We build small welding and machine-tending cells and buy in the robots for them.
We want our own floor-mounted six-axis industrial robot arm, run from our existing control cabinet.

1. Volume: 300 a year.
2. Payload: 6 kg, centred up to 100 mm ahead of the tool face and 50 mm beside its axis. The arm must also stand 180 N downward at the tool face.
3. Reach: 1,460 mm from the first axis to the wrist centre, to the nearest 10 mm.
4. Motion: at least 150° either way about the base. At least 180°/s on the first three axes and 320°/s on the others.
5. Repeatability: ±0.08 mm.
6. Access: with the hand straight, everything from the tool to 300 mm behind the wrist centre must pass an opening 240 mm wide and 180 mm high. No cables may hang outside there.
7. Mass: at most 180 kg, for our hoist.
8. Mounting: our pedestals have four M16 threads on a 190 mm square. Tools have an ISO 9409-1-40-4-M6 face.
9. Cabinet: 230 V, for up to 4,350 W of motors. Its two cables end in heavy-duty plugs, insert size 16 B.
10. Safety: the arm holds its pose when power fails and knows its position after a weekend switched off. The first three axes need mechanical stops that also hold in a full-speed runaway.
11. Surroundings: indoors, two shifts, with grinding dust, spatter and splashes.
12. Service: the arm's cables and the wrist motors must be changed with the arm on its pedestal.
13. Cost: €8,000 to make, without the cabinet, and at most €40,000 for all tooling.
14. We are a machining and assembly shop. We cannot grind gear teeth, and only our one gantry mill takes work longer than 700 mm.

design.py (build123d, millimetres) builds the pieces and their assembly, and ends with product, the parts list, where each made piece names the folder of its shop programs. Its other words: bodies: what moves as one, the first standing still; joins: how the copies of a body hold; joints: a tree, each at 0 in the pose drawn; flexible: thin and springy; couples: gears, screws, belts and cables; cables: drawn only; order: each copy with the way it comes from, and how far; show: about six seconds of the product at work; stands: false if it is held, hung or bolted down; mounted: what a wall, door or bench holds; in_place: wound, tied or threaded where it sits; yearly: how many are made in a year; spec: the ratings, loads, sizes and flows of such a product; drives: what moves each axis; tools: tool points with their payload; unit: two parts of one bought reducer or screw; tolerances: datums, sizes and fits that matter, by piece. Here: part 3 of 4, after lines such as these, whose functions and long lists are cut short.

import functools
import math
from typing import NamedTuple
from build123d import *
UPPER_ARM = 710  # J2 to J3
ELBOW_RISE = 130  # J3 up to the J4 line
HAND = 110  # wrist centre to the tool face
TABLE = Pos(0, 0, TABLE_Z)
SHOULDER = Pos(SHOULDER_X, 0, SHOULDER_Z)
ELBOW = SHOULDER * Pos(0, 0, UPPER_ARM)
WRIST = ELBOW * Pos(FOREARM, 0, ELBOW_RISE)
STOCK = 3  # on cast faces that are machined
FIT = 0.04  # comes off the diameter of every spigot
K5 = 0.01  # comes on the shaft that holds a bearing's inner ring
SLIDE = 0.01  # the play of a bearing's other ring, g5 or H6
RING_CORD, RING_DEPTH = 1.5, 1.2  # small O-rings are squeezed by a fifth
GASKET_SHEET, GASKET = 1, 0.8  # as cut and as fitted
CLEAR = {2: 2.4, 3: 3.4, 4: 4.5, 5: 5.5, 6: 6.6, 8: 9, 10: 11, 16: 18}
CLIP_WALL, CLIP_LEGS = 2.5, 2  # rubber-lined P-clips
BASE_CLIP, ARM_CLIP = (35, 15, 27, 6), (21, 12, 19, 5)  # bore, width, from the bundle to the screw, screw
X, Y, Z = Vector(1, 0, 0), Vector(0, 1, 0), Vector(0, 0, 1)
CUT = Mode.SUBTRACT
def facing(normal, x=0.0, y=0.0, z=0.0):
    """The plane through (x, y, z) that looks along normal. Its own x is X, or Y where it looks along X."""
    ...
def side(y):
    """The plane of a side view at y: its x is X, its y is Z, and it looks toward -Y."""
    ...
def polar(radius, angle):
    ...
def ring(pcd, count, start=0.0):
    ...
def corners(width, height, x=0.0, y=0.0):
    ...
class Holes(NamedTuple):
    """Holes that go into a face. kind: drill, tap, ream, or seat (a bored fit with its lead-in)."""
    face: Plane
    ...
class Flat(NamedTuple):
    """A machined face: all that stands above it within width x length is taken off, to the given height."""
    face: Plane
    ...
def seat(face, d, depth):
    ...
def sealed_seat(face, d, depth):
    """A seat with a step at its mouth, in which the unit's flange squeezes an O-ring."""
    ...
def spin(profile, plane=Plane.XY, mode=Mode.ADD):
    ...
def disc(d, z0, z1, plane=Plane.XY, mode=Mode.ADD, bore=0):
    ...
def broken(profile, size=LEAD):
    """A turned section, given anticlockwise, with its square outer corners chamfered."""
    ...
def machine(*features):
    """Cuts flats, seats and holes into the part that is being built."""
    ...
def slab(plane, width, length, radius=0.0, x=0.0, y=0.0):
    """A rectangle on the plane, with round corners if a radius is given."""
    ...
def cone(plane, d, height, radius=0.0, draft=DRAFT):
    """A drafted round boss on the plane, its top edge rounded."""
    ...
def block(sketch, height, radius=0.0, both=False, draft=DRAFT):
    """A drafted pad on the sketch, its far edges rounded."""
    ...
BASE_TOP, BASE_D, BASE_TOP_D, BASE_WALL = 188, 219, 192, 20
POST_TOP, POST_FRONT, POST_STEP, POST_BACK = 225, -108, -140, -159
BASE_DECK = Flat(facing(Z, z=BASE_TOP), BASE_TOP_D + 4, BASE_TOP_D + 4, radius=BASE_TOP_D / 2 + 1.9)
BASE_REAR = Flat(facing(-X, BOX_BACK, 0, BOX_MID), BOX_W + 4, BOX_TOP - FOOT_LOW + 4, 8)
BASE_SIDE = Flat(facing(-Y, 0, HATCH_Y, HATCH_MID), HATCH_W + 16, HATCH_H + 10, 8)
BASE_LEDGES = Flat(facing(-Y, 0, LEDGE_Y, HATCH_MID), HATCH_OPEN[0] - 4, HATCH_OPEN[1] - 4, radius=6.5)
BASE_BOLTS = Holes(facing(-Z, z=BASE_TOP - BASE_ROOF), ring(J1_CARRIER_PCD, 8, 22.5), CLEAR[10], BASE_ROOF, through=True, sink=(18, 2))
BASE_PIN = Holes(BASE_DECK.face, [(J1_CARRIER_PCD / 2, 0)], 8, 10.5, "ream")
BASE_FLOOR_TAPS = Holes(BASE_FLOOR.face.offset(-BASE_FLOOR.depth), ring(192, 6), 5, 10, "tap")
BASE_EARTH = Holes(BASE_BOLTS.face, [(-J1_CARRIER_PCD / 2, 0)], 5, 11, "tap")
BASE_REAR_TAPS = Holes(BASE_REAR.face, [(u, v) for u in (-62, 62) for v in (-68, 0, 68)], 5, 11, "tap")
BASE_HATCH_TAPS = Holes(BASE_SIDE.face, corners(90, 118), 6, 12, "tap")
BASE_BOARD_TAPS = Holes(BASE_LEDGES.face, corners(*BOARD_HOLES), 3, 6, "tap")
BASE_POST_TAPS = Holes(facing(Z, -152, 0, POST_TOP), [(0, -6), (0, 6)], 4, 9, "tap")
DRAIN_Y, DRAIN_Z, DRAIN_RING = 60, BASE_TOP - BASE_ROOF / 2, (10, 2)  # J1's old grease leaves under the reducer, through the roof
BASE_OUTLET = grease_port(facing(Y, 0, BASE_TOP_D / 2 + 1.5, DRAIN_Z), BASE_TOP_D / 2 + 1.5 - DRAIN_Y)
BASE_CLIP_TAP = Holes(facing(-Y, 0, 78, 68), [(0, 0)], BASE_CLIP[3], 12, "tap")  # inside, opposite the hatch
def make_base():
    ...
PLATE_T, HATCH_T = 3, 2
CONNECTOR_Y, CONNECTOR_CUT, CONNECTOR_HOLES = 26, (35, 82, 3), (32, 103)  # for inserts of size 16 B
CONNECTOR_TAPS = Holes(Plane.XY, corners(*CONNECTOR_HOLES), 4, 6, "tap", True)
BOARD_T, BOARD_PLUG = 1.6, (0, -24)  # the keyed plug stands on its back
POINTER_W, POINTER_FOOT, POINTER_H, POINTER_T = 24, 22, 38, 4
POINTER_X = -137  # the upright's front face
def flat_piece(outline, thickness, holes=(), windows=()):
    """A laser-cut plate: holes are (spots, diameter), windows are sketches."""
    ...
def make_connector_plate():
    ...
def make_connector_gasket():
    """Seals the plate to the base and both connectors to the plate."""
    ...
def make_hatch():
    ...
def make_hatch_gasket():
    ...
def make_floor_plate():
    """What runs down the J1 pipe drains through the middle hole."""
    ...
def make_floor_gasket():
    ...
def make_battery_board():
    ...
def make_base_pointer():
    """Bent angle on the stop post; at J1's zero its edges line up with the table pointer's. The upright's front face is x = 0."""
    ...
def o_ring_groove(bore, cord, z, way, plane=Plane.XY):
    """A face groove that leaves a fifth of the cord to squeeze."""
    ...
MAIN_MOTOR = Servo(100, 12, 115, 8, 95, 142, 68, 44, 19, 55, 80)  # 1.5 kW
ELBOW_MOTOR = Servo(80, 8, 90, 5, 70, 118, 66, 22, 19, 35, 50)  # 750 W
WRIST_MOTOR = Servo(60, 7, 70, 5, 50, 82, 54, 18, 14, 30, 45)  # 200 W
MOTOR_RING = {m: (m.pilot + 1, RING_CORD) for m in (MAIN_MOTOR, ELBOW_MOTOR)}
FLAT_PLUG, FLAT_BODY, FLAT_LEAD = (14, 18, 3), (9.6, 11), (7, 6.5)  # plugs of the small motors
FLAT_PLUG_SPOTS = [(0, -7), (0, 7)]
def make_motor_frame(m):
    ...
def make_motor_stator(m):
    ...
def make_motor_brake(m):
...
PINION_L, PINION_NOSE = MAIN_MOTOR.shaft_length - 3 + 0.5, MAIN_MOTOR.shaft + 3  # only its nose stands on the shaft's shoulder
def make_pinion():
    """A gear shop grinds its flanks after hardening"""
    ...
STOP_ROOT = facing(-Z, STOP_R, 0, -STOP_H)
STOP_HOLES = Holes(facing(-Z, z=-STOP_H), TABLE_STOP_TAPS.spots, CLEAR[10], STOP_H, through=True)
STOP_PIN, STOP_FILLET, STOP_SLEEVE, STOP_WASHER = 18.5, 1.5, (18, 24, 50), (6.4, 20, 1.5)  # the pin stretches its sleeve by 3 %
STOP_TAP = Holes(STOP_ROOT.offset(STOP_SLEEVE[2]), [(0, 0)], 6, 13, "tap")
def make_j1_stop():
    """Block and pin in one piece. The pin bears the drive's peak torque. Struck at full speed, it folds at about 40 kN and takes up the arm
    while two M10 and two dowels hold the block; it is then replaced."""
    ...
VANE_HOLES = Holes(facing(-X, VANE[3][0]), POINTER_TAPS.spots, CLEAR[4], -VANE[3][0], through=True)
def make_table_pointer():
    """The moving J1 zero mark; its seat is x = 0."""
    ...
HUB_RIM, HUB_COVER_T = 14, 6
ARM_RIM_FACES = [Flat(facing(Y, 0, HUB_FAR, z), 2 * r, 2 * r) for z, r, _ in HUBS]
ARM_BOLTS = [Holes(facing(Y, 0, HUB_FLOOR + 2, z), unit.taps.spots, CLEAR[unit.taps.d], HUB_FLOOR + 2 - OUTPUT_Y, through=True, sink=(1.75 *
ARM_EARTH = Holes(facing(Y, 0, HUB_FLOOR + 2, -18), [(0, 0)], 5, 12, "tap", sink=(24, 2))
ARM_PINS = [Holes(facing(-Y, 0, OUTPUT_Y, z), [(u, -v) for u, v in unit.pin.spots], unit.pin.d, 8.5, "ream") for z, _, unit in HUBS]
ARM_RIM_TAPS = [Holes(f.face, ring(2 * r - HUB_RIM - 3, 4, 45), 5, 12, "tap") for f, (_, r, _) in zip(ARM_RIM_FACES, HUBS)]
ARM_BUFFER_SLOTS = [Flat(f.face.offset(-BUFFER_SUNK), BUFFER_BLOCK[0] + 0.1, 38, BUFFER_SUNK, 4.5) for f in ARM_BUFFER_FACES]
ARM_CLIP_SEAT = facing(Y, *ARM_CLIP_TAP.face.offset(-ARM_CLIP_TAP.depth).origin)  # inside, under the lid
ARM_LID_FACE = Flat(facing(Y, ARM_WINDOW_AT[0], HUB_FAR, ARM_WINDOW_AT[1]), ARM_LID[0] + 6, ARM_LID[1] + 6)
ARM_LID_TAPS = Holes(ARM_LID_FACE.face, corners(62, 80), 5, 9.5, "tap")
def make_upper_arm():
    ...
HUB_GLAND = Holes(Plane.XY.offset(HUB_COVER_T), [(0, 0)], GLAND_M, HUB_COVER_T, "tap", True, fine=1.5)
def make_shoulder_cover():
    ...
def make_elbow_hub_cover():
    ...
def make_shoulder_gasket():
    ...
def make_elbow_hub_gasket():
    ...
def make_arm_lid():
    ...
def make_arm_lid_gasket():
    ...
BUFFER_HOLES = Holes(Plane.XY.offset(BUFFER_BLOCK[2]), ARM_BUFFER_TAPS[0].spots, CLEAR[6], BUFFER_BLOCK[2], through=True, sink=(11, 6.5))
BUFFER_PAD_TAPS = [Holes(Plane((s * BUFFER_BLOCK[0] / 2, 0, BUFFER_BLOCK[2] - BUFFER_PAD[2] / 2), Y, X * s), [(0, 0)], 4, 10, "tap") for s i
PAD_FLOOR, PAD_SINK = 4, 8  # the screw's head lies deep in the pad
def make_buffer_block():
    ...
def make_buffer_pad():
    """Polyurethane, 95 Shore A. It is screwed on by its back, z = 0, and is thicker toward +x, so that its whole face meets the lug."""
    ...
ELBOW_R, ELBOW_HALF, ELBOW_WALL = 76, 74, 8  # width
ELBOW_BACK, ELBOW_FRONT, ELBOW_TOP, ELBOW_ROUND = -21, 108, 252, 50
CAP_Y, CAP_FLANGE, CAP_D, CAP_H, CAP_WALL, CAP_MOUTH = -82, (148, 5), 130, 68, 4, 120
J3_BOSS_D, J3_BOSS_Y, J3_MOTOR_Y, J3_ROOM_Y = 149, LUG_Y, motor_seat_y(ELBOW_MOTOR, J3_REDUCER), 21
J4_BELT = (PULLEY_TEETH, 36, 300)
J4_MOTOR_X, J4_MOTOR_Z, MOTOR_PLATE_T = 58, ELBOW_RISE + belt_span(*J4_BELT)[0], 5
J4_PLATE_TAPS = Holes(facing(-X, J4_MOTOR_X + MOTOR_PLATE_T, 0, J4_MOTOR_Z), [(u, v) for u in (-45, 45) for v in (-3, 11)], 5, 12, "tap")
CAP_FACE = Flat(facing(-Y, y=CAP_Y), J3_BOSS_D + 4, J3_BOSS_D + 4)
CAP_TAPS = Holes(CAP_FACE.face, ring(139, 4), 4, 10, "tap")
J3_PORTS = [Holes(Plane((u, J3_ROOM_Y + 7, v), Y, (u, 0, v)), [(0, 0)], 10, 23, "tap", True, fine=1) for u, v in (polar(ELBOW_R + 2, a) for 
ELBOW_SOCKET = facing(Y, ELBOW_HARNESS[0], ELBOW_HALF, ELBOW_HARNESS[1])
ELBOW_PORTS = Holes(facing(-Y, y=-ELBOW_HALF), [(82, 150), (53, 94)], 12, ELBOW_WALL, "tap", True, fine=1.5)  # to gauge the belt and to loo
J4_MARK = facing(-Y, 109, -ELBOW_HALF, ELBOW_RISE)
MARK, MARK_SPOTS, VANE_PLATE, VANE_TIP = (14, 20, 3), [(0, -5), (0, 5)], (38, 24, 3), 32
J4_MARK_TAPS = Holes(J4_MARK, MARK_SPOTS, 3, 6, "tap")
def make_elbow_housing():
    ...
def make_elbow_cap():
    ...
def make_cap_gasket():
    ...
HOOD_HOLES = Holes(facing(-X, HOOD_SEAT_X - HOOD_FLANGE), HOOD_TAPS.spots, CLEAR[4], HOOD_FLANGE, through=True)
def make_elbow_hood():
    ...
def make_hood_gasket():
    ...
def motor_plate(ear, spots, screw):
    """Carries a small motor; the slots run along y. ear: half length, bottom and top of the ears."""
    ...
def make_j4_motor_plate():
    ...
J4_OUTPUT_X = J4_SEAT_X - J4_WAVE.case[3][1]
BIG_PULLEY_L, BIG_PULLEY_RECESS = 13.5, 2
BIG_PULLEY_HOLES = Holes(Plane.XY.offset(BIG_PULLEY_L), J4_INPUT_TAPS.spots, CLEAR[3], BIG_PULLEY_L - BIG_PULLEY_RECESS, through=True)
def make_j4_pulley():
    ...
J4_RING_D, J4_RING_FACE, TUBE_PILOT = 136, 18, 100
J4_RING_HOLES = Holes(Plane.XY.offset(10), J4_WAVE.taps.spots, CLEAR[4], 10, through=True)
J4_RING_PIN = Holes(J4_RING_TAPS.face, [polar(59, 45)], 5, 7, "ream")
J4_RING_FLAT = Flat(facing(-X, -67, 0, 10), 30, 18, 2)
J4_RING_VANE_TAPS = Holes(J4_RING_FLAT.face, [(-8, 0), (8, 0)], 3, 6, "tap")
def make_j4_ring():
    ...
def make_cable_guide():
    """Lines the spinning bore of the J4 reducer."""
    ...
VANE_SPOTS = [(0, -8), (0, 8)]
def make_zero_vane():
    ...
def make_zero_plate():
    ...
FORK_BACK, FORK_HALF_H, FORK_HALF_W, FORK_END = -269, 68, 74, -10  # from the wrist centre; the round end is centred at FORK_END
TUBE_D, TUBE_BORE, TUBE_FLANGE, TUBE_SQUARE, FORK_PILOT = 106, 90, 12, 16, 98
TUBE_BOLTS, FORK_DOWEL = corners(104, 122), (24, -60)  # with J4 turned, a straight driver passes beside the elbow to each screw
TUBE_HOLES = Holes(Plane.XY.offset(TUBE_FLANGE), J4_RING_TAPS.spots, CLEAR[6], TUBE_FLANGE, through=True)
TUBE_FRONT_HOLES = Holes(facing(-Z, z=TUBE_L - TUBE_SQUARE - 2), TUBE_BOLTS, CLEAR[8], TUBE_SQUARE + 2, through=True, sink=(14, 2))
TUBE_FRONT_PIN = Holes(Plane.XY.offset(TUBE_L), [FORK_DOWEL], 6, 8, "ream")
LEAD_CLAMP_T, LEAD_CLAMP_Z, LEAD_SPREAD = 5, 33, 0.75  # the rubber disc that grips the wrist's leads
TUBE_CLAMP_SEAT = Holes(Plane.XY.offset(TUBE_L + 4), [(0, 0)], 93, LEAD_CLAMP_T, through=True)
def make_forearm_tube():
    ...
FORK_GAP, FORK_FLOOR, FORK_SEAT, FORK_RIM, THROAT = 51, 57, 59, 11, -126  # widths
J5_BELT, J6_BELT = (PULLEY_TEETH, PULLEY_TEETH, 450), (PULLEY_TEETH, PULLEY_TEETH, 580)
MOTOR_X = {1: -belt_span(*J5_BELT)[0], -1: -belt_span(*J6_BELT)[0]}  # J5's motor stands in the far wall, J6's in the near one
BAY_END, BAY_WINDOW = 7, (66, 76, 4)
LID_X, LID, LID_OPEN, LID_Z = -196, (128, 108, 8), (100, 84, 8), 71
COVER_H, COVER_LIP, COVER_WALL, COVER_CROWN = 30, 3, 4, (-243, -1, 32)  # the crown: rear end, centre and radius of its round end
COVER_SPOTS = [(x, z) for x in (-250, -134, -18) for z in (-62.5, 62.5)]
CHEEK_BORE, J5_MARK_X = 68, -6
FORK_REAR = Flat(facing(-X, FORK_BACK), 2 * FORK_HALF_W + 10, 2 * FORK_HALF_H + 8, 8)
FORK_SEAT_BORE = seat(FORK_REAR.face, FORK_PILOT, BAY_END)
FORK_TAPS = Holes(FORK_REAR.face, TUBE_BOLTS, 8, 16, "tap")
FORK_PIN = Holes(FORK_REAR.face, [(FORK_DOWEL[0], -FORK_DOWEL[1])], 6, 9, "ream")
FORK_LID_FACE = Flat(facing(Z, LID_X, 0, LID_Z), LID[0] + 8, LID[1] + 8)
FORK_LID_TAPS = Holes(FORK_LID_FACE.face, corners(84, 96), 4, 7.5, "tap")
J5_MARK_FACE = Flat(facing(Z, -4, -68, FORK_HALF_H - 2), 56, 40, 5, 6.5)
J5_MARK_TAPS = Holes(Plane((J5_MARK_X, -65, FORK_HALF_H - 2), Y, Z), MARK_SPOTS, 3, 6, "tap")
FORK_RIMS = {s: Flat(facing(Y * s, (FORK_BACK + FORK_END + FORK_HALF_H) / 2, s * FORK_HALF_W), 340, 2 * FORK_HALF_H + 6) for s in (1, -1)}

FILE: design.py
FORK_RIM_TAPS = {s: Holes(facing(Y * s, y=s * FORK_HALF_W), COVER_SPOTS, 4, 9, "tap") for s in (1, -1)}
FORK_HUB_FACES = {s: Holes(facing(Y * s, y=s * (FORK_SEAT + STOCK + 1)), [(0, 0)], 92, STOCK + 1, through=True) for s in (1, -1)}
FORK_BORES = {s: seat(facing(Y * s, y=s * FORK_SEAT), CHEEK_BORE, FORK_SEAT - FORK_GAP) for s in (1, -1)}
FORK_HUB_TAPS = {s: Holes(FORK_BORES[s].face, J5_WAVE.bolts.spots, 4, FORK_SEAT - FORK_GAP, "tap", True) for s in (1, -1)}
FORK_MOTOR_FACES = {s: Flat(facing(Y * s, MOTOR_X[s] + 2, s * FORK_SEAT), 70, 112, STOCK + 1, 6.5) for s in (1, -1)}
PLATE_SPOTS = corners(14, 98)
FORK_MOTOR_TAPS = {s: Holes(facing(Y * s, MOTOR_X[s], s * FORK_SEAT), PLATE_SPOTS, 4, FORK_SEAT - FORK_GAP, "tap", True) for s in (1, -1)}


def bullet(plane, back, centre, radius, corner=0.0):
    """The fork's side outline: square behind, round in front."""
    with BuildSketch(plane) as sketch:
        with BuildLine():
            Polyline((centre, radius), (back, radius), (back, -radius), (centre, -radius))
            ThreePointArc((centre, -radius), (centre + radius, 0), (centre, radius))
        make_face()
        if corner:
            fillet(sketch.vertices().group_by(Axis.X)[0], corner)
    return sketch.sketch


@functools.cache
def fork_skin():
    lean = FORK_HALF_W * math.tan(math.radians(1.1))
    with BuildPart() as skin:
        add(block(bullet(side(0), FORK_BACK - STOCK - lean, FORK_END, FORK_HALF_H + lean), FORK_HALF_W + STOCK, both=True, draft=1.1))
        add(block(slab(facing(Z, LID_X, 0, FORK_HALF_H - 2), LID[0] + 3, LID[1] + 3, LID[2]), LID_Z + STOCK - FORK_HALF_H + 2, draft=8))
        for s in (1, -1):
            with BuildPart(mode=Mode.PRIVATE) as tray:
                add(block(bullet(facing(-Y * s, y=s * (FORK_HALF_W + STOCK)), FORK_BACK + 5, FORK_END, FORK_HALF_H - FORK_RIM, 5), FORK_HALF_W + STOCK - FORK_FLOOR, 2, draft=1.1))
                add(cone(facing(Y * s, y=s * (FORK_FLOOR - 1)), 90, FORK_SEAT - FORK_FLOOR + 1 + STOCK, draft=5), mode=CUT)
                add(block(slab(facing(Y * s, MOTOR_X[s], s * (FORK_FLOOR - 1)), 40, 126, 3), FORK_SEAT - FORK_FLOOR + 1 + STOCK, draft=5), mode=CUT)
            add(tray.part, mode=CUT)
    return skin.part


@functools.cache
def fork_rooms():
    """The throat between the cheeks, and the motor bay."""
    with BuildPart() as bay:
        extrude(slab(facing(X, FORK_BACK + BAY_END), 2 * FORK_GAP, 2 * (FORK_HALF_H - 7), 6), amount=THROAT - FORK_BACK - 2 * BAY_END + 1)
        for y, z in TUBE_BOLTS + [FORK_DOWEL]:
            add(cone(facing(X, FORK_BACK, y, z), 20, 25, 3), mode=CUT)
        disc(FORK_PILOT - 2 * STOCK, FORK_BACK - 6, FORK_BACK + BAY_END + 1, facing(X))
        extrude(slab(facing(Z, LID_X, 0, LID_Z + STOCK + 1), *LID_OPEN), amount=-20)
        for s in (1, -1):
            extrude(slab(facing(Y * s, MOTOR_X[s] + 1.5, s * (FORK_GAP - 1)), *BAY_WINDOW, y=-s * 5), amount=FORK_SEAT + STOCK + 1 - FORK_GAP)
    with BuildPart() as throat:
        extrude(slab(Plane.XY, 200, 2 * FORK_GAP, 10, THROAT + 100), amount=FORK_HALF_H + 4, both=True)
        disc(CHEEK_BORE - 2 * STOCK, -FORK_SEAT - STOCK, FORK_SEAT + STOCK, facing(Y))
    return bay.part, throat.part


def make_wrist_fork():
    with BuildPart() as fork:
        add(fork_skin())
        add(fork_rooms(), mode=CUT)
        machine(FORK_REAR, FORK_SEAT_BORE, FORK_TAPS, FORK_PIN, FORK_LID_FACE, FORK_LID_TAPS, J5_MARK_FACE, J5_MARK_TAPS)
        for s in (1, -1):
            machine(FORK_RIMS[s], FORK_HUB_FACES[s], FORK_MOTOR_FACES[s], FORK_BORES[s], FORK_RIM_TAPS[s], FORK_HUB_TAPS[s], FORK_MOTOR_TAPS[s])
    return fork.part


COVER_SOLE = Flat(facing(-Z, (FORK_BACK + FORK_END + FORK_HALF_H) / 2), 340, 2 * FORK_HALF_H + 6)
COVER_HOLES = Holes(Plane.XY.offset(8), COVER_SPOTS, CLEAR[4], 8, through=True, sink=(9, 4))
COVER_BOSS = 17  # inside, behind each counterbore


def cover_body(rim, wall):
    back, centre, radius = COVER_CROWN
    foot = lambda z, more=0: bullet(Plane.XY.offset(z), FORK_BACK + rim * 0.75 - more, FORK_END, FORK_HALF_H - rim + more, 2).wire()
    crown = bullet(Plane.XY.offset(COVER_H - wall), back + wall * 0.45, centre, radius - wall * 0.35, 2).wire()
    return Solid.make_loft([foot(-STOCK, 0.25), foot(COVER_LIP + rim * 0.25), crown], True)


def cover_room():
    with BuildPart() as room:
        add(cover_body(FORK_RIM, COVER_WALL))
        for x, y in COVER_SPOTS:
            add(cone(facing(-Z, x, y, COVER_H / 2), COVER_BOSS, COVER_H), mode=CUT)
    return room.part


def make_side_cover():
    """The same casting closes both sides of the fork."""
    with BuildPart() as cover:
        add(cover_body(0, 0))
        add(cover_room(), mode=CUT)
        machine(COVER_SOLE, COVER_HOLES)
    return cover.part


def make_side_gasket():
    return flat_piece(bullet(Plane.XY, FORK_BACK, FORK_END, FORK_HALF_H, 2), GASKET_SHEET, [(COVER_SPOTS, CLEAR[4])], [bullet(Plane.XY, FORK_BACK + 5, FORK_END, FORK_HALF_H - FORK_RIM, 5)])


def make_fork_lid():
    return flat_piece(slab(Plane.XY, *LID), PLATE_T, [(FORK_LID_TAPS.spots, CLEAR[4])])


def make_fork_lid_gasket():
    return flat_piece(slab(Plane.XY, *LID), GASKET_SHEET, [(FORK_LID_TAPS.spots, CLEAR[4])], [slab(Plane.XY, *LID_OPEN)])


def make_lead_clamp():
    """Each lead is pushed in through its slit before the disc goes into its seat, which is 0.8 smaller."""
    with BuildPart() as clamp:
        disc(TUBE_CLAMP_SEAT.d + 0.8, 0, LEAD_CLAMP_T)
        for d, behind in ((WRIST_POWER_D, WRIST_MOTOR.power_at), (ENCODER_D, WRIST_MOTOR.encoder_at)):
            for s in (1, -1):
                y = s * LEAD_SPREAD * (FORK_SEAT - behind)
                with Locations((y, LEAD_CLAMP_Z)):
                    Hole(d / 2 - 0.3)
                extrude(slab(Plane.XY, 2, 20, 0, y, LEAD_CLAMP_Z + 10), amount=LEAD_CLAMP_T, mode=CUT)
    return clamp.part


def make_wrist_motor_plate():
    return motor_plate((55, -16, 16), [(v, u) for u, v in PLATE_SPOTS], 4)


# ================================================================ wrist body and hand; the origin is the wrist centre
BARREL_D, BARREL_HALF, NOSE_D, NOSE_RING, NOSE_X = 90, 48, 85, (97, 10), 75
J5_OUTPUT_Y, J5_WALL_Y, TRUNNION_Y, BEVEL_ROOM = 36, 26, -42, 48
J6_OUTPUT_X = NOSE_X - J6_WAVE.case[1][1]

BODY_NOSE = Flat(facing(X, NOSE_X), NOSE_RING[0] + 10, NOSE_RING[0] + 10)
BODY_RING, BODY_PILOT = sealed_seat(BODY_NOSE.face, 60, 25)
J6_RING, J5_RING, TRUNNION_RING = (61, RING_CORD), (45, RING_CORD), (45, RING_CORD)  # they keep the grease in the mitre gears' room
BODY_TAPS = Holes(BODY_NOSE.face, J6_WAVE.bolts.spots, 4, 11, "tap")
BODY_SIDES = {s: Flat(facing(Y * s, y=s * BARREL_HALF), BARREL_D + 2, BARREL_D + 2) for s in (1, -1)}
BODY_RECESS = Holes(BODY_SIDES[1].face, [(0, 0)], CHEEK_BORE + 4, BARREL_HALF - J5_OUTPUT_Y - 2, through=True)
BODY_J5_PILOT = seat(facing(Y, y=J5_OUTPUT_Y + 2), J5_WAVE.output, 2)
BODY_J5_HOLES = Holes(facing(-Y, y=J5_WALL_Y), J5_WAVE.taps.spots, CLEAR[4], J5_OUTPUT_Y - J5_WALL_Y, through=True)
BODY_TRUNNION_RECESS = Holes(BODY_SIDES[-1].face, [(0, 0)], CHEEK_BORE, BARREL_HALF + TRUNNION_Y, through=True)
BODY_BORE = seat(facing(-Y, y=TRUNNION_Y), BEVEL_ROOM, J5_WALL_Y - TRUNNION_Y)
BODY_TRUNNION_TAPS = Holes(BODY_BORE.face, ring(58, 4, 45), 4, 10, "tap")
BODY_VANE_FACE = Flat(facing(Z, NOSE_X - 7, 0, 47), 22, 40, 6)
BODY_VANE_TAPS = Holes(facing(Z, NOSE_X - 5, 0, 47), VANE_SPOTS, 3, 6, "tap")
BODY_MARK = Holes(facing(Z, J5_MARK_X, -42, BARREL_D / 2), [(0, 0)], 3, 1.5)  # J5's zero
BODY_PORTS = [Holes(facing(Z * s, z=s * BARREL_D / 2), [(0, 0)], 10, (BARREL_D - BEVEL_ROOM) / 2 + 1, "tap", True, fine=1) for s in (-1, 1)]  # grease in and out


@functools.cache
def wrist_skin():
    """The pattern parts along z = 0."""
    d, width = NOSE_RING
    with BuildPart() as skin:
        disc(BARREL_D, -BARREL_D, BARREL_D, facing(Y))
        spin([(0, 0), (NOSE_D, 0), (NOSE_D, NOSE_X - width - 5), (d, NOSE_X - width), (d, NOSE_X + width), (0, NOSE_X + width)], facing(X))
        add(block(slab(Plane.XY, 2 * (NOSE_X + STOCK), 2 * (BARREL_HALF + STOCK)), d, both=True, draft=1.1), mode=Mode.INTERSECT)
    return skin.part


@functools.cache
def wrist_room():
    with BuildPart() as room:
        disc(BEVEL_ROOM - 2 * STOCK, -BARREL_HALF - STOCK - 1, J5_WALL_Y - STOCK, facing(Y))
        spin([(0, 0), (41, 0), (41, 30), (BODY_PILOT.d - 2 * STOCK, 44), (BODY_PILOT.d - 2 * STOCK, NOSE_X + STOCK + 1), (0, NOSE_X + STOCK + 1)], facing(X))
    return room.part


def make_wrist_body():
    with BuildPart() as body:
        add(wrist_skin())
        add(wrist_room(), mode=CUT)
        machine(BODY_NOSE, BODY_RING, BODY_PILOT, BODY_TAPS, BODY_VANE_FACE, BODY_VANE_TAPS, BODY_MARK, *BODY_PORTS)
        machine(BODY_SIDES[1], BODY_RECESS, BODY_J5_PILOT, BODY_J5_HOLES)
        o_ring_groove(*J5_RING, J5_OUTPUT_Y, -1, facing(Y))
        machine(BODY_SIDES[-1], BODY_TRUNNION_RECESS, BODY_BORE, BODY_TRUNNION_TAPS)
    return body.part


# the near side of J5; z is the distance from the wrist centre
WRIST_BEARING, SHAFT_BEARING, SHAFT_SEAL = (35, 47, 7), (12, 24, 6), (15, 24, 7)  # 61807, 61901, DIN 3760
WRIST_BEARING_Z, SHAFT_BEARING_Z, SHAFT_SEAL_Z, SHAFT_PULLEY_Z = 54, (MITRE_BACK, 50), 57, 66
SHAFT_SEAT, WRIST_SEAT = SHAFT_BEARING[1] + SLIDE, WRIST_BEARING[1] + SLIDE  # the inner rings are pressed on, the outer rings slide
JOURNAL, SHAFT_D = WRIST_BEARING[0] + K5, SHAFT_BEARING[0] + K5
FLOAT_Z = WRIST_BEARING_Z + WRIST_BEARING[2] + 0.5  # J5's reducer locates the wrist, so the cap's shoulder stands back from the bearing
TRUNNION_GROOVE = (BEVEL_ROOM - 2 * RING_DEPTH, 35, 2.1)  # diameter, start, width
TRUNNION = broken([(SHAFT_SEAT, MITRE_BACK), (BEVEL_ROOM - FIT, MITRE_BACK), (BEVEL_ROOM - FIT, -TRUNNION_Y), (66, -TRUNNION_Y), (66, BARREL_HALF), (39, BARREL_HALF), (39, WRIST_BEARING_Z), (JOURNAL, WRIST_BEARING_Z), (JOURNAL, 64), (SHAFT_SEAT, 64), (SHAFT_SEAT, SHAFT_BEARING_Z[1]), (21, SHAFT_BEARING_Z[1]), (21, MITRE_BACK + 6), (SHAFT_SEAT, MITRE_BACK + 6)], 0.5)
TRUNNION_HOLES = Holes(Plane.XY.offset(BARREL_HALF), BODY_TRUNNION_TAPS.spots, CLEAR[4], BARREL_HALF + TRUNNION_Y, through=True)
BEARING_CAP = broken([(WRIST_SEAT, 53), (CHEEK_BORE - FIT, 53), (CHEEK_BORE - FIT, FORK_SEAT), (88, FORK_SEAT), (88, 64), (43, 64), (43, FLOAT_Z), (WRIST_SEAT, FLOAT_Z)], 0.5)
BEARING_CAP_HOLES = Holes(Plane.XY.offset(64), J5_WAVE.bolts.spots, CLEAR[4], 64 - FORK_SEAT, through=True)
SHAFT_END = SHAFT_PULLEY_Z + DRIVEN_L - 0.5
CROSS_SHAFT = broken([(0, 14), (SHAFT_D, 14), (SHAFT_D, SHAFT_BEARING_Z[1] + 6), (15, SHAFT_BEARING_Z[1] + 6), (15, SHAFT_PULLEY_Z), (SHAFT_D, SHAFT_PULLEY_Z), (SHAFT_D, SHAFT_END), (0, SHAFT_END)], 0.5)
SHAFT_SLEEVE_BORE, SHAFT_SLEEVE_D, SHAFT_SLEEVE_L = SHAFT_BEARING[0] + 0.1, 15, SHAFT_BEARING_Z[1] - SHAFT_BEARING_Z[0] - SHAFT_BEARING[2]
SHAFT_SLEEVE = broken([(SHAFT_SLEEVE_BORE, 0), (SHAFT_SLEEVE_D, 0), (SHAFT_SLEEVE_D, SHAFT_SLEEVE_L), (SHAFT_SLEEVE_BORE, SHAFT_SLEEVE_L)], 0.2)
SHAFT_KEY, SHAFT_KEY_Z, KEY_SEAT = (4, 4, 12), (23, SHAFT_PULLEY_Z + 10), 2.5  # DIN 6885 A
SHAFT_TAP = Holes(Plane.XY.offset(SHAFT_END), [(0, 0)], 4, 10, "tap")


def make_trunnion():
    with BuildPart() as trunnion:
        spin(TRUNNION)
        d, z, width = TRUNNION_GROOVE
        disc(BEVEL_ROOM, z, z + width, mode=CUT, bore=d)
        machine(TRUNNION_HOLES)
    return trunnion.part


def make_bearing_cap():
    with BuildPart() as cap:
        spin(BEARING_CAP)
        machine(BEARING_CAP_HOLES)
    return cap.part


def make_cross_shaft():
    with BuildPart() as shaft:
        spin(CROSS_SHAFT)
        with BuildSketch(facing(X, 6 - KEY_SEAT)):
            with Locations([(0, z) for z in SHAFT_KEY_Z]):
                SlotOverall(SHAFT_KEY[2], SHAFT_KEY[0], rotation=90)
        extrude(amount=KEY_SEAT + K5, mode=CUT)
        machine(SHAFT_TAP)
    return shaft.part


def make_shaft_sleeve():
    """Stands between the cross shaft's two inner rings, and is as long as the trunnion's shoulder between the outer ones."""
    with BuildPart() as sleeve:
        spin(SHAFT_SLEEVE)
    return sleeve.part


def make_key():
    with BuildPart() as key:
        with BuildSketch(facing(X)):
            SlotOverall(SHAFT_KEY[2] - 0.1, SHAFT_KEY[0] - FIT / 2, rotation=90)
        extrude(amount=SHAFT_KEY[1])
    return key.part


# ISO 9409-1-40-4-M6; z = 0 is the J6 output face
TOOL_FACE, TOOL_D, TOOL_STEP, TOOL_RECESS = HAND - J6_OUTPUT_X, 68, 8, (25, 6)  # the 50 spigot stands 6 above the step
TOOL_FLANGE = broken([(0, -3), (J6_RECESS[0] - FIT, -3), (J6_RECESS[0] - FIT, 0), (TOOL_D, 0), (TOOL_D, TOOL_STEP), (50, TOOL_STEP), (50, TOOL_FACE), (TOOL_RECESS[0], TOOL_FACE), (TOOL_RECESS[0], TOOL_FACE - TOOL_RECESS[1]), (0, TOOL_FACE - TOOL_RECESS[1])])
TOOL_TAPS = Holes(Plane.XY.offset(TOOL_FACE), ring(40, 4, 45), 6, 9, "tap")
TOOL_PIN = Holes(TOOL_TAPS.face, [(0, 20)], 6, 7, "ream")
TOOL_HOLES = Holes(Plane.XY.offset(TOOL_STEP), J6_WAVE.taps.spots, CLEAR[3], TOOL_STEP, through=True, sink=(6, 3.4))
TOOL_MARK = Holes(TOOL_HOLES.face, [(0, 30)], 2, 1)  # J6's zero
TOOL_DOWEL = Holes(facing(-Z), [(u, -v) for u, v in J6_PIN.spots], 4, 5.5, "ream")


def make_tool_flange():
    with BuildPart() as flange:
        spin(TOOL_FLANGE)
        machine(TOOL_TAPS, TOOL_PIN, TOOL_HOLES, TOOL_MARK, TOOL_DOWEL)
    return flange.part


# ================================================================ where everything stands
def pose(origin, z, y):
    return Plane(origin, y.cross(z), z).location


def on(frame, places):
    return [frame * place for place in places]


def turned(angle):
    return Rot(0, 0, angle)


def lifted(z):
    return Pos(0, 0, z)


FLIP = Rot(180, 0, 0)
REAR = BASE_REAR.face.offset(GASKET).location

CONNECTORS = [BASE_REAR.face.location * Pos(y, 0) for y in (-CONNECTOR_Y, CONNECTOR_Y)]
HATCH = BASE_SIDE.face.offset(GASKET).location
J1_UNIT = facing(-Z, z=BASE_TOP).location
J2_UNIT, J3_UNIT = on(SHOULDER, [facing(Y, y=OUTPUT_Y).location, facing(Y, 0, OUTPUT_Y, UPPER_ARM).location])
J4_UNIT = ELBOW * facing(X, J4_OUTPUT_X, 0, ELBOW_RISE).location
J5_UNIT = WRIST * facing(-Y, y=J5_OUTPUT_Y).location
J6_UNIT = WRIST * facing(X, J6_OUTPUT_X).location
TUBE = J4_UNIT * lifted(J4_RING_FACE)
NEAR = WRIST * facing(-Y).location
OUTWARD = Vector(*polar(1, MOTOR_ANGLE))
J1_MOTOR = TABLE * pose((*PINION, PAD_TOP), -Z, OUTWARD)
J2_MOTOR = TABLE * pose(J2_FRONT.origin, Y, -Z)
J3_MOTOR = ELBOW * pose((0, J3_MOTOR_Y, 0), Y, Z)
J4_MOTOR = ELBOW * pose((J4_MOTOR_X, 0, J4_MOTOR_Z), X, -Z)
J5_MOTOR, J6_MOTOR = (WRIST * pose((MOTOR_X[s], s * FORK_SEAT, 0), Y * s, Z) for s in (1, -1))
MAIN_MOTORS, WRIST_MOTORS = [J1_MOTOR, J2_MOTOR], [J4_MOTOR, J5_MOTOR, J6_MOTOR]
J1_ROTOR = J1_MOTOR * turned(90 + MOTOR_ANGLE - PINION_ANGLE + 180 / PINION_TEETH)
J4_ROTOR = J4_MOTOR * turned(90 + belt_phases(*J4_BELT)[0])
J4_INPUT = J4_UNIT * turned(belt_phases(*J4_BELT)[1] - 90)
J6_INPUT = J6_UNIT * turned(180 / MITRE_TEETH)
BIG_PULLEY_PLACE = J4_INPUT * lifted(J4_WAVE.shaft[-1][1] + BIG_PULLEY_RECESS) * FLIP
MOTOR_PULLEYS = [place * lifted(3 + HUB_GAP) for place in (J4_ROTOR, J5_MOTOR, J6_MOTOR)]
DRIVEN_PULLEYS = [J5_UNIT * lifted(J5_WAVE.shaft[1][1] - DRIVEN_L), NEAR * lifted(SHAFT_PULLEY_Z)]
BELTS = [place * lifted(3 + HUB_GAP + MOTOR_PULLEY_MID) * turned(a) for place, a in zip(WRIST_MOTORS, (90, 180, 0))]
MITRES = [NEAR, J6_INPUT * lifted(-J6_OUTPUT_X)]
BUFFERS = [SHOULDER * f.face.location * turned(a) for f, a in zip(ARM_BUFFER_SLOTS, (0, 180))]
ARM_PADS, FRONT_PADS = [b * taps.face.location for b in BUFFERS for taps in BUFFER_PAD_TAPS], on(TABLE, FRONT_PAD_TAPS.places())
HUB_COVERS = [SHOULDER * f.face.offset(GASKET).location for f in ARM_RIM_FACES]
WEB_FITTING, HUB_FITTINGS = TABLE * WEB_GLAND.face.location, [place * HUB_GLAND.face.location for place in HUB_COVERS]
CLIPS = [BASE_CLIP_TAP.face.location * turned(90), SHOULDER * ARM_CLIP_SEAT.location]
SOCKET = ELBOW * ELBOW_SOCKET.offset(-ELBOW_WALL).location
ARM_PLUG = SOCKET * lifted(SOCKET_L - ARM_PLUG_THREAD.depth)
# The diamond pins: diameter, length and shank. Each is shut in between the floors of its two holes, and its lands look round the screw circle
BASE_DOWEL, ARM_DOWEL, FLANGE_DOWEL = (BASE_PIN.d, 20, BASE_PIN.depth), (ARM_PINS[0].d, 18, ARM_PINS[0].depth), (TOOL_DOWEL.d, 10, 5)
WASHERS = {4: (4.3, 9, 0.8), 5: (5.3, 10, 1)}  # ISO 7089, over the slots of the motor plates
SIDE_COVERS = [WRIST * facing(Y * s, y=s * (FORK_HALF_W + GASKET)).location for s in (1, -1)]
VANES = [J4_UNIT * Plane(J4_RING_FLAT.face.origin, -Z, -X).location, WRIST * BODY_VANE_TAPS.face.location]
MARKS = [ELBOW * J4_MARK.location, WRIST * J5_MARK_TAPS.face.location]
GREASE_PLUGS = [*on(TABLE, J1_FILL.places(-1.5) + [thread.places()[0] for thread, _ in J2_PORTS]), *on(ELBOW, [h.places(-2)[0] for h in J3_PORTS]),
                *on(WRIST, [h.places(-0.4)[0] for h in BODY_PORTS]), *BASE_OUTLET[0].places(-1.2)]


ROUND_PLUGS = [motor * face.location * turned(a) for motor, a in zip(MAIN_MOTORS, (0, 180)) for face in MAIN_MOTOR.sockets]
FLAT_PLUGS = [motor * face.location for motor, m in zip([J3_MOTOR, *WRIST_MOTORS], [ELBOW_MOTOR] + 3 * [WRIST_MOTOR]) for face in m.sockets]
EARTH_WASHER = (5.3, 10, 0.6)  # serrated, to bite through the paint
EARTH, UPPER_EARTH = BASE_EARTH.places(EARTH_WASHER[2])[0], SHOULDER * ARM_EARTH.places(EARTH_WASHER[2])[0]


def plug_screws(k):
    return [plug * Pos(u, v, FLAT_PLUG[2]) for plug in FLAT_PLUGS[2 * k:2 * k + 2] for u, v in FLAT_PLUG_SPOTS]


def motor_screws(motor, m):
    return on(motor, Holes(facing(-Z, z=-m.flange), m.bolts, m.screw, 0).places())


def inside(unit, r):
    """The places of a cycloidal reducer's main bearings, discs and cranks."""
    top, bottom = r.stage
    return (on(unit, [lifted(top + 0.1), lifted(bottom - 7)]), on(unit, [lifted(bottom + 0.2), lifted(top - 0.2) * Rot(180, 0, 0)]), on(unit, [Pos(*p) for p in ring(r.cranks, 3)]))


CAP, BUTTON, SET = "ISO4762", "ISO7380", "ISO4026"
# All screws but the earth screws go in with medium thread locker.
SCREWS = {  # name: standard, thread, length, body, places
    "Connector screw": (BUTTON, 4, 8, "base", [c * p for c in CONNECTORS for p in CONNECTOR_TAPS.places(GASKET + PLATE_T)]),
    "Connector plate screw": (BUTTON, 5, 12, "base", BASE_REAR_TAPS.places(GASKET + PLATE_T + EARTH_WASHER[2])),
    "Hatch screw": (BUTTON, 6, 12, "base", BASE_HATCH_TAPS.places(GASKET + HATCH_T)),
    "Board screw": (CAP, 3, 6, "base", BASE_BOARD_TAPS.places(BOARD_T)),
    "Base pointer screw": (BUTTON, 4, 10, "base", BASE_POST_TAPS.places(POINTER_T)),
    "Earth screw": (CAP, 5, 10, "base", [EARTH * lifted(1)]),
    "Floor plate screw": (BUTTON, 5, 10, "base", BASE_FLOOR_TAPS.places(GASKET + HATCH_T)),
    "Base clip screw": (CAP, 6, 12, "base", BASE_CLIP_TAP.places(CLIP_LEGS)),
    "Pipe screw": (CAP, 4, 12, "base", on(TABLE, PIPE_HOLES.places())),
    "J1 carrier screw": (CAP, 10, 35, "base", BASE_BOLTS.places()),
    "J1 case screw": (CAP, 8, 80, "turntable", on(J1_UNIT, J1_REDUCER.bolts.places())),
    "J1 motor screw": (CAP, 8, 25, "turntable", motor_screws(J1_MOTOR, MAIN_MOTOR)),
    "Pinion screw": (CAP, 6, 16, "J1 rotor", [J1_ROTOR * lifted(3 + PINION_L + 3)]),
    "J1 stop screw": (CAP, 10, 30, "turntable", on(TABLE, STOP_HOLES.places())),
    "Sleeve screw": (CAP, 6, 12, "turntable", on(TABLE, STOP_TAP.places(STOP_WASHER[2]))),
    "Front pad screw": (BUTTON, 4, 12, "turntable", [place * lifted(PAD_FLOOR) for place in FRONT_PADS]),
    "Table pointer screw": (BUTTON, 4, 10, "turntable", on(TABLE, POINTER_TAPS.places(VANE_HOLES.depth))),
    "Boot screw": (BUTTON, 3, 10, "turntable", on(TABLE, TABLE_BOOT_TAPS.places(BOOT_FOOT))),
    "J2 case screw": (CAP, 8, 35, "turntable", on(J2_UNIT, J2_REDUCER.bolts.places())),
    "J2 motor screw": (CAP, 8, 25, "turntable", motor_screws(J2_MOTOR, MAIN_MOTOR)),
    "J2 gear screw": (CAP, 6, 25, "J2 rotor", [J2_MOTOR * lifted(input_end(MAIN_MOTOR))]),
    "J2 output screw": (CAP, 8, 30, "upper arm", on(SHOULDER, ARM_BOLTS[0].places())),
    "J3 output screw": (CAP, 10, 30, "upper arm", on(SHOULDER, ARM_BOLTS[1].places())),
    "Arm earth screw": (CAP, 5, 10, "upper arm", [UPPER_EARTH * lifted(1)]),
    "Hub cover screw": (BUTTON, 5, 16, "upper arm", on(SHOULDER, [p for h in ARM_RIM_TAPS for p in h.places(GASKET + HUB_COVER_T)])),
    "Arm lid screw": (BUTTON, 5, 10, "upper arm", on(SHOULDER, ARM_LID_TAPS.places(GASKET + HATCH_T))),
    "Buffer screw": (CAP, 6, 30, "upper arm", [b * p for b in BUFFERS for p in BUFFER_HOLES.places()]),
    "Pad screw": (BUTTON, 4, 12, "upper arm", [place * lifted(PAD_FLOOR) for place in ARM_PADS]),
    "Arm clip screw": (CAP, 5, 16, "upper arm", [CLIPS[1] * lifted(CLIP_LEGS)]),
    "J3 case screw": (CAP, 5, 25, "elbow", on(J3_UNIT, J3_REDUCER.bolts.places())),
    "J3 motor screw": (CAP, 5, 20, "elbow", motor_screws(J3_MOTOR, ELBOW_MOTOR)),
    "J3 gear screw": (CAP, 6, 25, "J3 rotor", [J3_MOTOR * lifted(input_end(ELBOW_MOTOR))]),
    "J3 plug screw": (CAP, 2, 6, "elbow", plug_screws(0)),
    "J4 plug screw": (CAP, 2, 6, "elbow", plug_screws(1)),
    "J5 plug screw": (CAP, 2, 6, "forearm", plug_screws(2)),
    "J6 plug screw": (CAP, 2, 6, "forearm", plug_screws(3)),
    "Cap screw": (CAP, 4, 14, "elbow", on(ELBOW, CAP_TAPS.places(GASKET + CAP_FLANGE[1]))),
    "Hood screw": (CAP, 4, 14, "elbow", on(ELBOW, HOOD_HOLES.places())),
    "J4 case screw": (CAP, 5, 35, "elbow", on(J4_UNIT, J4_WAVE.bolts.places())),
    "J4 motor screw": (CAP, 5, 12, "elbow", motor_screws(J4_MOTOR, WRIST_MOTOR)),
    "J4 plate screw": (CAP, 5, 14, "elbow", on(ELBOW, J4_PLATE_TAPS.places(MOTOR_PLATE_T + WASHERS[5][2]))),
    "J4 mark screw": (BUTTON, 3, 8, "elbow", on(ELBOW, J4_MARK_TAPS.places(MARK[2]))),
    "J4 pulley screw": (CAP, 3, 16, "J4 input", on(BIG_PULLEY_PLACE, BIG_PULLEY_HOLES.places())),
    "J4 set screw": (SET, 4, 6, "J4 rotor", on(MOTOR_PULLEYS[0], MOTOR_PULLEY_TAP.places(-0.5))),
    "J4 output screw": (CAP, 4, 16, "forearm", on(J4_UNIT, J4_RING_HOLES.places())),
    "J4 vane screw": (BUTTON, 3, 8, "forearm", on(J4_UNIT, J4_RING_VANE_TAPS.places(VANE_PLATE[2]))),
    "Tube screw": (CAP, 6, 25, "forearm", on(TUBE, TUBE_HOLES.places())),
    "Fork screw": (CAP, 8, 30, "forearm", on(TUBE, TUBE_FRONT_HOLES.places())),
    "Fork lid screw": (CAP, 4, 10, "forearm", on(WRIST, FORK_LID_TAPS.places(GASKET + PLATE_T))),
    "J5 mark screw": (BUTTON, 3, 8, "forearm", on(WRIST, J5_MARK_TAPS.places(MARK[2]))),
    "Far cover screw": (CAP, 4, 12, "forearm", on(SIDE_COVERS[0], COVER_HOLES.places())),
    "Near cover screw": (CAP, 4, 12, "forearm", on(SIDE_COVERS[1], COVER_HOLES.places())),
    "J5 motor screw": (CAP, 5, 12, "forearm", motor_screws(J5_MOTOR, WRIST_MOTOR)),
    "J6 motor screw": (CAP, 5, 12, "forearm", motor_screws(J6_MOTOR, WRIST_MOTOR)),
    "J5 plate screw": (CAP, 4, 12, "forearm", on(WRIST, FORK_MOTOR_TAPS[1].places(MOTOR_PLATE_T + WASHERS[4][2]))),
    "J6 plate screw": (CAP, 4, 12, "forearm", on(WRIST, FORK_MOTOR_TAPS[-1].places(MOTOR_PLATE_T + WASHERS[4][2]))),
    "J5 case screw": (CAP, 4, 14, "forearm", on(WRIST, FORK_HUB_TAPS[1].places(J5_WAVE.bolts.depth))),
    "Bearing cap screw": (CAP, 4, 12, "forearm", on(NEAR, BEARING_CAP_HOLES.places())),
    "J5 set screw": (SET, 4, 6, "J5 rotor", on(MOTOR_PULLEYS[1], MOTOR_PULLEY_TAP.places(-0.5))),
    "J6 set screw": (SET, 4, 6, "J6 rotor", on(MOTOR_PULLEYS[2], MOTOR_PULLEY_TAP.places(-0.5))),
    "J5 input set screw": (SET, 4, 6, "J5 input", on(DRIVEN_PULLEYS[0], DRIVEN_TAP.places(-1.5))),
    "J5 output screw": (CAP, 4, 16, "wrist", on(WRIST, BODY_J5_HOLES.places())),
    "Trunnion screw": (CAP, 4, 14, "wrist", on(NEAR, TRUNNION_HOLES.places())),
    "J6 case screw": (CAP, 4, 25, "wrist", on(J6_UNIT, J6_WAVE.bolts.places())),
    "J6 vane screw": (CAP, 3, 8, "wrist", on(WRIST, BODY_VANE_TAPS.places(VANE_PLATE[2]))),
    "Shaft end screw": (CAP, 4, 10, "cross shaft", [NEAR * lifted(SHAFT_PULLEY_Z + DRIVEN_L + 1.5)]),
    "Shaft set screw": (SET, 4, 6, "cross shaft", on(MITRES[0], MITRE_TAP.places())),
    "J6 input set screw": (SET, 4, 6, "J6 input", on(MITRES[1], MITRE_TAP.places())),
    "Tool flange screw": (CAP, 3, 10, "hand", on(J6_UNIT, TOOL_HOLES.places())),
}


def copies(piece, places):
    return [place * piece for place in places]


def screws(name):
    return copies(make_screw(*SCREWS[name][:3]), SCREWS[name][4])


def squeezed(unit, bore, cord, z=0.0):
    """An O-ring in its face groove, which lies below z."""
    return unit * lifted(z - 0.4 * cord) * make_o_ring(bore, cord)


if __name__ == "__main__":
    assembly = Compound(children=[
        Location() * make_base(),  # Base-1
        BASE_REAR.face.location * make_connector_gasket(),  # Connector gasket-1
        REAR * make_connector_plate(),  # Connector plate-1
        CONNECTORS[0] * make_connector(SIGNAL_PINS),  # Signal connector-1
        CONNECTORS[1] * make_connector(POWER_PINS),  # Power connector-1
        BASE_LEDGES.face.location * make_battery_board(),  # Battery board-1
        BASE_SIDE.face.location * make_hatch_gasket(),  # Hatch gasket-1
        HATCH * make_hatch(),  # Hatch-1
        Pos(POINTER_X, 0, POST_TOP) * make_base_pointer(),  # Base pointer-1
        BASE_FLOOR_TAPS.face.location * make_floor_gasket(),  # Floor gasket-1
        BASE_FLOOR_TAPS.face.offset(GASKET).location * make_floor_plate(),  # Floor plate-1
        *copies(make_ring(*EARTH_WASHER, 0.1), BASE_EARTH.places() + BASE_REAR_TAPS.places(GASKET + PLATE_T) + on(SHOULDER, ARM_EARTH.places())),  # Earth washer
        *copies(make_earth_lug(), [EARTH, UPPER_EARTH]),  # Earth lug
        BASE_PIN.places(-BASE_DOWEL[2])[0] * turned(90) * make_diamond_pin(*BASE_DOWEL),  # Base dowel-1
        CLIPS[0] * make_p_clip(*BASE_CLIP),  # Base clip-1
        squeezed(BASE_DECK.face.location * Pos(0, DRAIN_Y), *DRAIN_RING),  # Drain O-ring-1
        J1_UNIT * make_cycloid_case(J1_REDUCER),  # J1 reducer case-1
        J1_UNIT * make_cycloid_carrier(J1_REDUCER),  # J1 reducer carrier-1
        *copies(make_cycloid_bearing(J1_REDUCER), inside(J1_UNIT, J1_REDUCER)[0]),  # J1 main bearing
        *copies(make_cycloid_disc(J1_REDUCER), inside(J1_UNIT, J1_REDUCER)[1]),  # J1 cycloid disc
        *copies(make_cycloid_crank(J1_REDUCER), inside(J1_UNIT, J1_REDUCER)[2]),  # J1 crankshaft
        J1_UNIT * lifted(case_ring_z(J1_REDUCER)) * make_o_ring(158.6, 2),  # J1 case O-ring-1
        squeezed(J1_UNIT, *J1_REDUCER.seal),  # J1 face O-ring-1
        squeezed(J1_UNIT, *PIPE_RING, 4),  # Pipe O-ring-1
        TABLE * make_cable_pipe(),  # Cable pipe-1
        TABLE * lifted(PIPE_TOP) * make_pipe_bushing(),  # Pipe bushing-1
        TABLE * lifted(DRUM_H) * make_pipe_boot(),  # Pipe boot-1
        TABLE * lifted(DRUM_H + BOOT_ROOF) * make_cable_tie(),  # Cable tie-1
        *copies(make_inner_ring(*PIPE_BEARING), on(TABLE, map(lifted, PIPE_BEARING_Z))),  # Gear bearing inner ring
        *copies(make_outer_ring(*PIPE_BEARING), on(TABLE, map(lifted, PIPE_BEARING_Z))),  # Gear bearing outer ring
        TABLE * lifted(PIPE_BEARING_Z[0] + PIPE_BEARING[2]) * make_bearing_sleeve(),  # Bearing sleeve-1
        TABLE * lifted(WHEEL_Z[1]) * make_ring(*PIPE_SPACER, 0.1),  # Pipe spacer-1
        TABLE * lifted(PIPE_CLIP[1]) * make_circlip(*PIPE_CIRCLIP),  # Pipe circlip-1
        TABLE * turned(PINION_ANGLE) * make_centre_gear(),  # J1 centre gear-1
        TABLE * make_turntable(),  # Turntable-1
        TABLE * lifted(GEAR_ROOM_H + 2) * make_shaft_seal(*PIPE_SEAL),  # Pipe seal-1
        J1_ROTOR * lifted(3) * make_pinion(),  # J1 pinion-1
        J1_ROTOR * lifted(3 + PINION_L) * make_ring(6.6, 26, 3),  # Pinion washer-1
        TABLE * make_j1_stop(),  # J1 stop-1
        *copies(make_ring(0, 8, 22), on(TABLE, TABLE_STOP_PINS.places(-11.5))),  # Stop dowel
        TABLE * STOP_ROOT.location * make_ring(*STOP_SLEEVE, 1.2),  # J1 stop sleeve-1
        TABLE * STOP_TAP.face.location * make_ring(*STOP_WASHER, 0.1),  # Sleeve washer-1
        TABLE * Pos(POINTER_PAD.origin) * make_table_pointer(),  # Table pointer-1
        TABLE * J1_VENT.face.location * make_screw_plug(10, 8, 15, 10),  # Breather plug-1
        *copies(make_screw_plug(10, 7), GREASE_PLUGS),  # Grease plug
        *copies(make_motor_frame(MAIN_MOTOR), MAIN_MOTORS),  # Main motor frame
        *copies(make_motor_stator(MAIN_MOTOR), MAIN_MOTORS),  # Main motor stator
        *copies(make_motor_brake(MAIN_MOTOR), MAIN_MOTORS),  # Main motor brake
        *copies(make_motor_encoder(MAIN_MOTOR), MAIN_MOTORS),  # Main motor encoder
        *copies(make_motor_rotor(MAIN_MOTOR), [J1_ROTOR, J2_MOTOR]),  # Main motor rotor
        *[squeezed(place, *MOTOR_RING[MAIN_MOTOR], RING_DEPTH) for place in MAIN_MOTORS],  # Main motor O-ring
        *copies(make_round_plug(), ROUND_PLUGS),  # Round plug
        J2_UNIT * make_cycloid_case(J2_REDUCER),  # J2 reducer case-1
        J2_UNIT * make_cycloid_carrier(J2_REDUCER),  # J2 reducer carrier-1
        *copies(make_cycloid_bearing(J2_REDUCER), inside(J2_UNIT, J2_REDUCER)[0]),  # J2 main bearing
        *copies(make_cycloid_disc(J2_REDUCER), inside(J2_UNIT, J2_REDUCER)[1]),  # J2 cycloid disc
        *copies(make_cycloid_crank(J2_REDUCER), inside(J2_UNIT, J2_REDUCER)[2]),  # J2 crankshaft
        J2_MOTOR * make_input_gear(MAIN_MOTOR, J2_REDUCER),  # J2 input gear-1
        J2_UNIT * lifted(case_ring_z(J2_REDUCER)) * make_o_ring(146.6, 2),  # J2 case O-ring-1
        squeezed(J2_UNIT, *J2_REDUCER.seal),  # J2 face O-ring-1
        SHOULDER * make_upper_arm(),  # Upper arm-1
        *copies(make_diamond_pin(*ARM_DOWEL), on(SHOULDER, [h.places(-ARM_DOWEL[2])[0] for h in ARM_PINS])),  # Arm dowel
        HUB_COVERS[0] * lifted(-GASKET) * make_shoulder_gasket(),  # Shoulder hub gasket-1
        HUB_COVERS[0] * make_shoulder_cover(),  # Shoulder hub cover-1
        HUB_COVERS[1] * lifted(-GASKET) * make_elbow_hub_gasket(),  # Elbow hub gasket-1
        HUB_COVERS[1] * make_elbow_hub_cover(),  # Elbow hub cover-1
        SHOULDER * ARM_LID_FACE.face.location * make_arm_lid_gasket(),  # Arm lid gasket-1
        SHOULDER * ARM_LID_FACE.face.offset(GASKET).location * make_arm_lid(),  # Arm lid-1
        WEB_FITTING * make_gland(TRUNK_D),  # Harness gland-1
        *copies(make_gland(SWIVEL_BORE), HUB_FITTINGS),  # Hub swivel
        CLIPS[1] * make_p_clip(*ARM_CLIP),  # Arm clip-1
        *copies(make_buffer_block(), BUFFERS),  # Buffer block
        *copies(make_buffer_pad(), ARM_PADS + FRONT_PADS),  # Buffer pad
        J3_UNIT * make_cycloid_case(J3_REDUCER),  # J3 reducer case-1
        J3_UNIT * make_cycloid_carrier(J3_REDUCER),  # J3 reducer carrier-1
        *copies(make_cycloid_bearing(J3_REDUCER), inside(J3_UNIT, J3_REDUCER)[0]),  # J3 main bearing
        *copies(make_cycloid_disc(J3_REDUCER), inside(J3_UNIT, J3_REDUCER)[1]),  # J3 cycloid disc
        *copies(make_cycloid_crank(J3_REDUCER), inside(J3_UNIT, J3_REDUCER)[2]),  # J3 crankshaft
        J3_MOTOR * make_input_gear(ELBOW_MOTOR, J3_REDUCER),  # J3 input gear-1
        J3_UNIT * lifted(case_ring_z(J3_REDUCER)) * make_o_ring(106.6, 2),  # J3 case O-ring-1
        squeezed(J3_UNIT, *J3_REDUCER.seal),  # J3 face O-ring-1
        J3_MOTOR * make_motor_frame(ELBOW_MOTOR),  # Elbow motor frame-1
        J3_MOTOR * make_motor_stator(ELBOW_MOTOR),  # Elbow motor stator-1
        J3_MOTOR * make_motor_brake(ELBOW_MOTOR),  # Elbow motor brake-1
        J3_MOTOR * make_motor_encoder(ELBOW_MOTOR),  # Elbow motor encoder-1
        J3_MOTOR * make_motor_rotor(ELBOW_MOTOR),  # Elbow motor rotor-1
        squeezed(J3_MOTOR, *MOTOR_RING[ELBOW_MOTOR], RING_DEPTH),  # Elbow motor O-ring-1
        ELBOW * make_elbow_housing(),  # Elbow housing-1
        ELBOW * CAP_FACE.face.location * make_cap_gasket(),  # Cap gasket-1
        ELBOW * CAP_FACE.face.offset(GASKET).location * make_elbow_cap(),  # Elbow cap-1
        ELBOW * facing(X, ELBOW_BACK - GASKET_SHEET).location * make_hood_gasket(),  # Hood gasket-1
        ELBOW * make_elbow_hood(),  # Elbow hood-1
        SOCKET * make_elbow_socket(),  # Elbow socket-1
        SOCKET * lifted(ELBOW_WALL) * make_jam_nut(),  # Jam nut-1

        ARM_PLUG * make_arm_plug(),  # Arm plug-1
        *copies(make_screw_plug(12, 8, 17, 3), on(ELBOW, ELBOW_PORTS.places())),  # Inspection plug
        *copies(make_motor_frame(WRIST_MOTOR), WRIST_MOTORS),  # Wrist motor frame
        *copies(make_motor_stator(WRIST_MOTOR), WRIST_MOTORS),  # Wrist motor stator
        *copies(make_motor_brake(WRIST_MOTOR), WRIST_MOTORS),  # Wrist motor brake
        *copies(make_motor_encoder(WRIST_MOTOR), WRIST_MOTORS),  # Wrist motor encoder
        *copies(make_motor_rotor(WRIST_MOTOR), [J4_ROTOR, J5_MOTOR, J6_MOTOR]),  # Wrist motor rotor
        *copies(make_flat_plug(), FLAT_PLUGS),  # Flat plug
        *copies(make_motor_pulley(), MOTOR_PULLEYS),  # Motor pulley
        J4_MOTOR * make_j4_motor_plate(),  # J4 motor plate-1
        *copies(make_ring(*WASHERS[5], 0.1), on(ELBOW, J4_PLATE_TAPS.places(MOTOR_PLATE_T))),  # J4 plate washer
        BELTS[0] * make_belt(*J4_BELT),  # J4 belt-1
        BIG_PULLEY_PLACE * make_j4_pulley(),  # J4 pulley-1
        J4_UNIT * make_wave_housing(J4_WAVE),  # J4 reducer housing-1
        J4_UNIT * make_wave_rollers(J4_WAVE),  # J4 crossed rollers-1
        J4_UNIT * make_wave_output(J4_WAVE),  # J4 flexspline-1
        J4_INPUT * make_wave_input(J4_WAVE),  # J4 wave generator-1
        J4_UNIT * make_cable_guide(),  # Cable guide-1
        J4_UNIT * make_j4_ring(),  # J4 ring-1
        J4_UNIT * J4_RING_PIN.places(-6.5)[0] * make_ring(0, 5, 12),  # Ring dowel-1
        *copies(make_zero_vane(), VANES),  # Zero vane
        *copies(make_zero_plate(), MARKS),  # Zero plate
        TUBE * make_forearm_tube(),  # Forearm tube-1
        TUBE * TUBE_CLAMP_SEAT.places(-LEAD_CLAMP_T)[0] * make_lead_clamp(),  # Lead clamp-1
        TUBE * TUBE_FRONT_PIN.places(-7.5)[0] * make_ring(0, 6, 16),  # Fork dowel-1
        WRIST * make_wrist_fork(),  # Wrist fork-1
        WRIST * FORK_LID_FACE.face.location * make_fork_lid_gasket(),  # Fork lid gasket-1
        WRIST * FORK_LID_FACE.face.offset(GASKET).location * make_fork_lid(),  # Fork lid-1
        *copies(make_side_gasket(), [place * lifted(-GASKET) for place in SIDE_COVERS]),  # Side gasket
        *copies(make_side_cover(), SIDE_COVERS),  # Side cover
        *copies(make_wrist_motor_plate(), [place * turned(90) for place in WRIST_MOTORS[1:]]),  # Wrist motor plate
        *copies(make_ring(*WASHERS[4], 0.1), on(WRIST, [p for s in (1, -1) for p in FORK_MOTOR_TAPS[s].places(MOTOR_PLATE_T)])),  # Wrist plate washer
        BELTS[1] * make_belt(*J5_BELT),  # J5 belt-1
        BELTS[2] * make_belt(*J6_BELT),  # J6 belt-1
        *copies(make_driven_pulley(), DRIVEN_PULLEYS),  # Driven pulley
        J5_UNIT * make_wave_housing(J5_WAVE),  # J5 reducer housing-1
        J5_UNIT * make_wave_rollers(J5_WAVE),  # J5 crossed rollers-1
        J5_UNIT * make_wave_output(J5_WAVE),  # J5 flexspline-1
        J5_UNIT * make_wave_input(J5_WAVE),  # J5 wave generator-1
        WRIST * make_wrist_body(),  # Wrist body-1
        squeezed(J5_UNIT, *J5_RING, RING_DEPTH),  # J5 O-ring-1
        squeezed(J6_UNIT, *J6_RING, NOSE_X - J6_OUTPUT_X),  # J6 O-ring-1
        NEAR * lifted(TRUNNION_GROOVE[1] + TRUNNION_GROOVE[2] / 2) * make_o_ring(TRUNNION_GROOVE[0] - 0.3, RING_CORD),  # Trunnion O-ring-1
        NEAR * make_trunnion(),  # Trunnion-1
        NEAR * lifted(WRIST_BEARING_Z) * make_inner_ring(*WRIST_BEARING),  # Wrist bearing inner ring-1
        NEAR * lifted(WRIST_BEARING_Z) * make_outer_ring(*WRIST_BEARING),  # Wrist bearing outer ring-1
        NEAR * make_bearing_cap(),  # Bearing cap-1
        NEAR * make_cross_shaft(),  # Cross shaft-1
        *copies(make_inner_ring(*SHAFT_BEARING), on(NEAR, map(lifted, SHAFT_BEARING_Z))),  # Shaft bearing inner ring
        *copies(make_outer_ring(*SHAFT_BEARING), on(NEAR, map(lifted, SHAFT_BEARING_Z))),  # Shaft bearing outer ring
        NEAR * lifted(SHAFT_BEARING_Z[0] + SHAFT_BEARING[2]) * make_shaft_sleeve(),  # Shaft sleeve-1
        NEAR * lifted(SHAFT_SEAL_Z) * make_shaft_seal(*SHAFT_SEAL),  # Shaft seal-1
        *copies(make_key(), [NEAR * Pos(6 - KEY_SEAT, 0, z) for z in SHAFT_KEY_Z]),  # Shaft key
        NEAR * lifted(SHAFT_PULLEY_Z + DRIVEN_L) * make_ring(4.3, 18, 1.5, 0.1),  # Shaft washer-1
        *copies(make_mitre_gear(), MITRES),  # Mitre gear
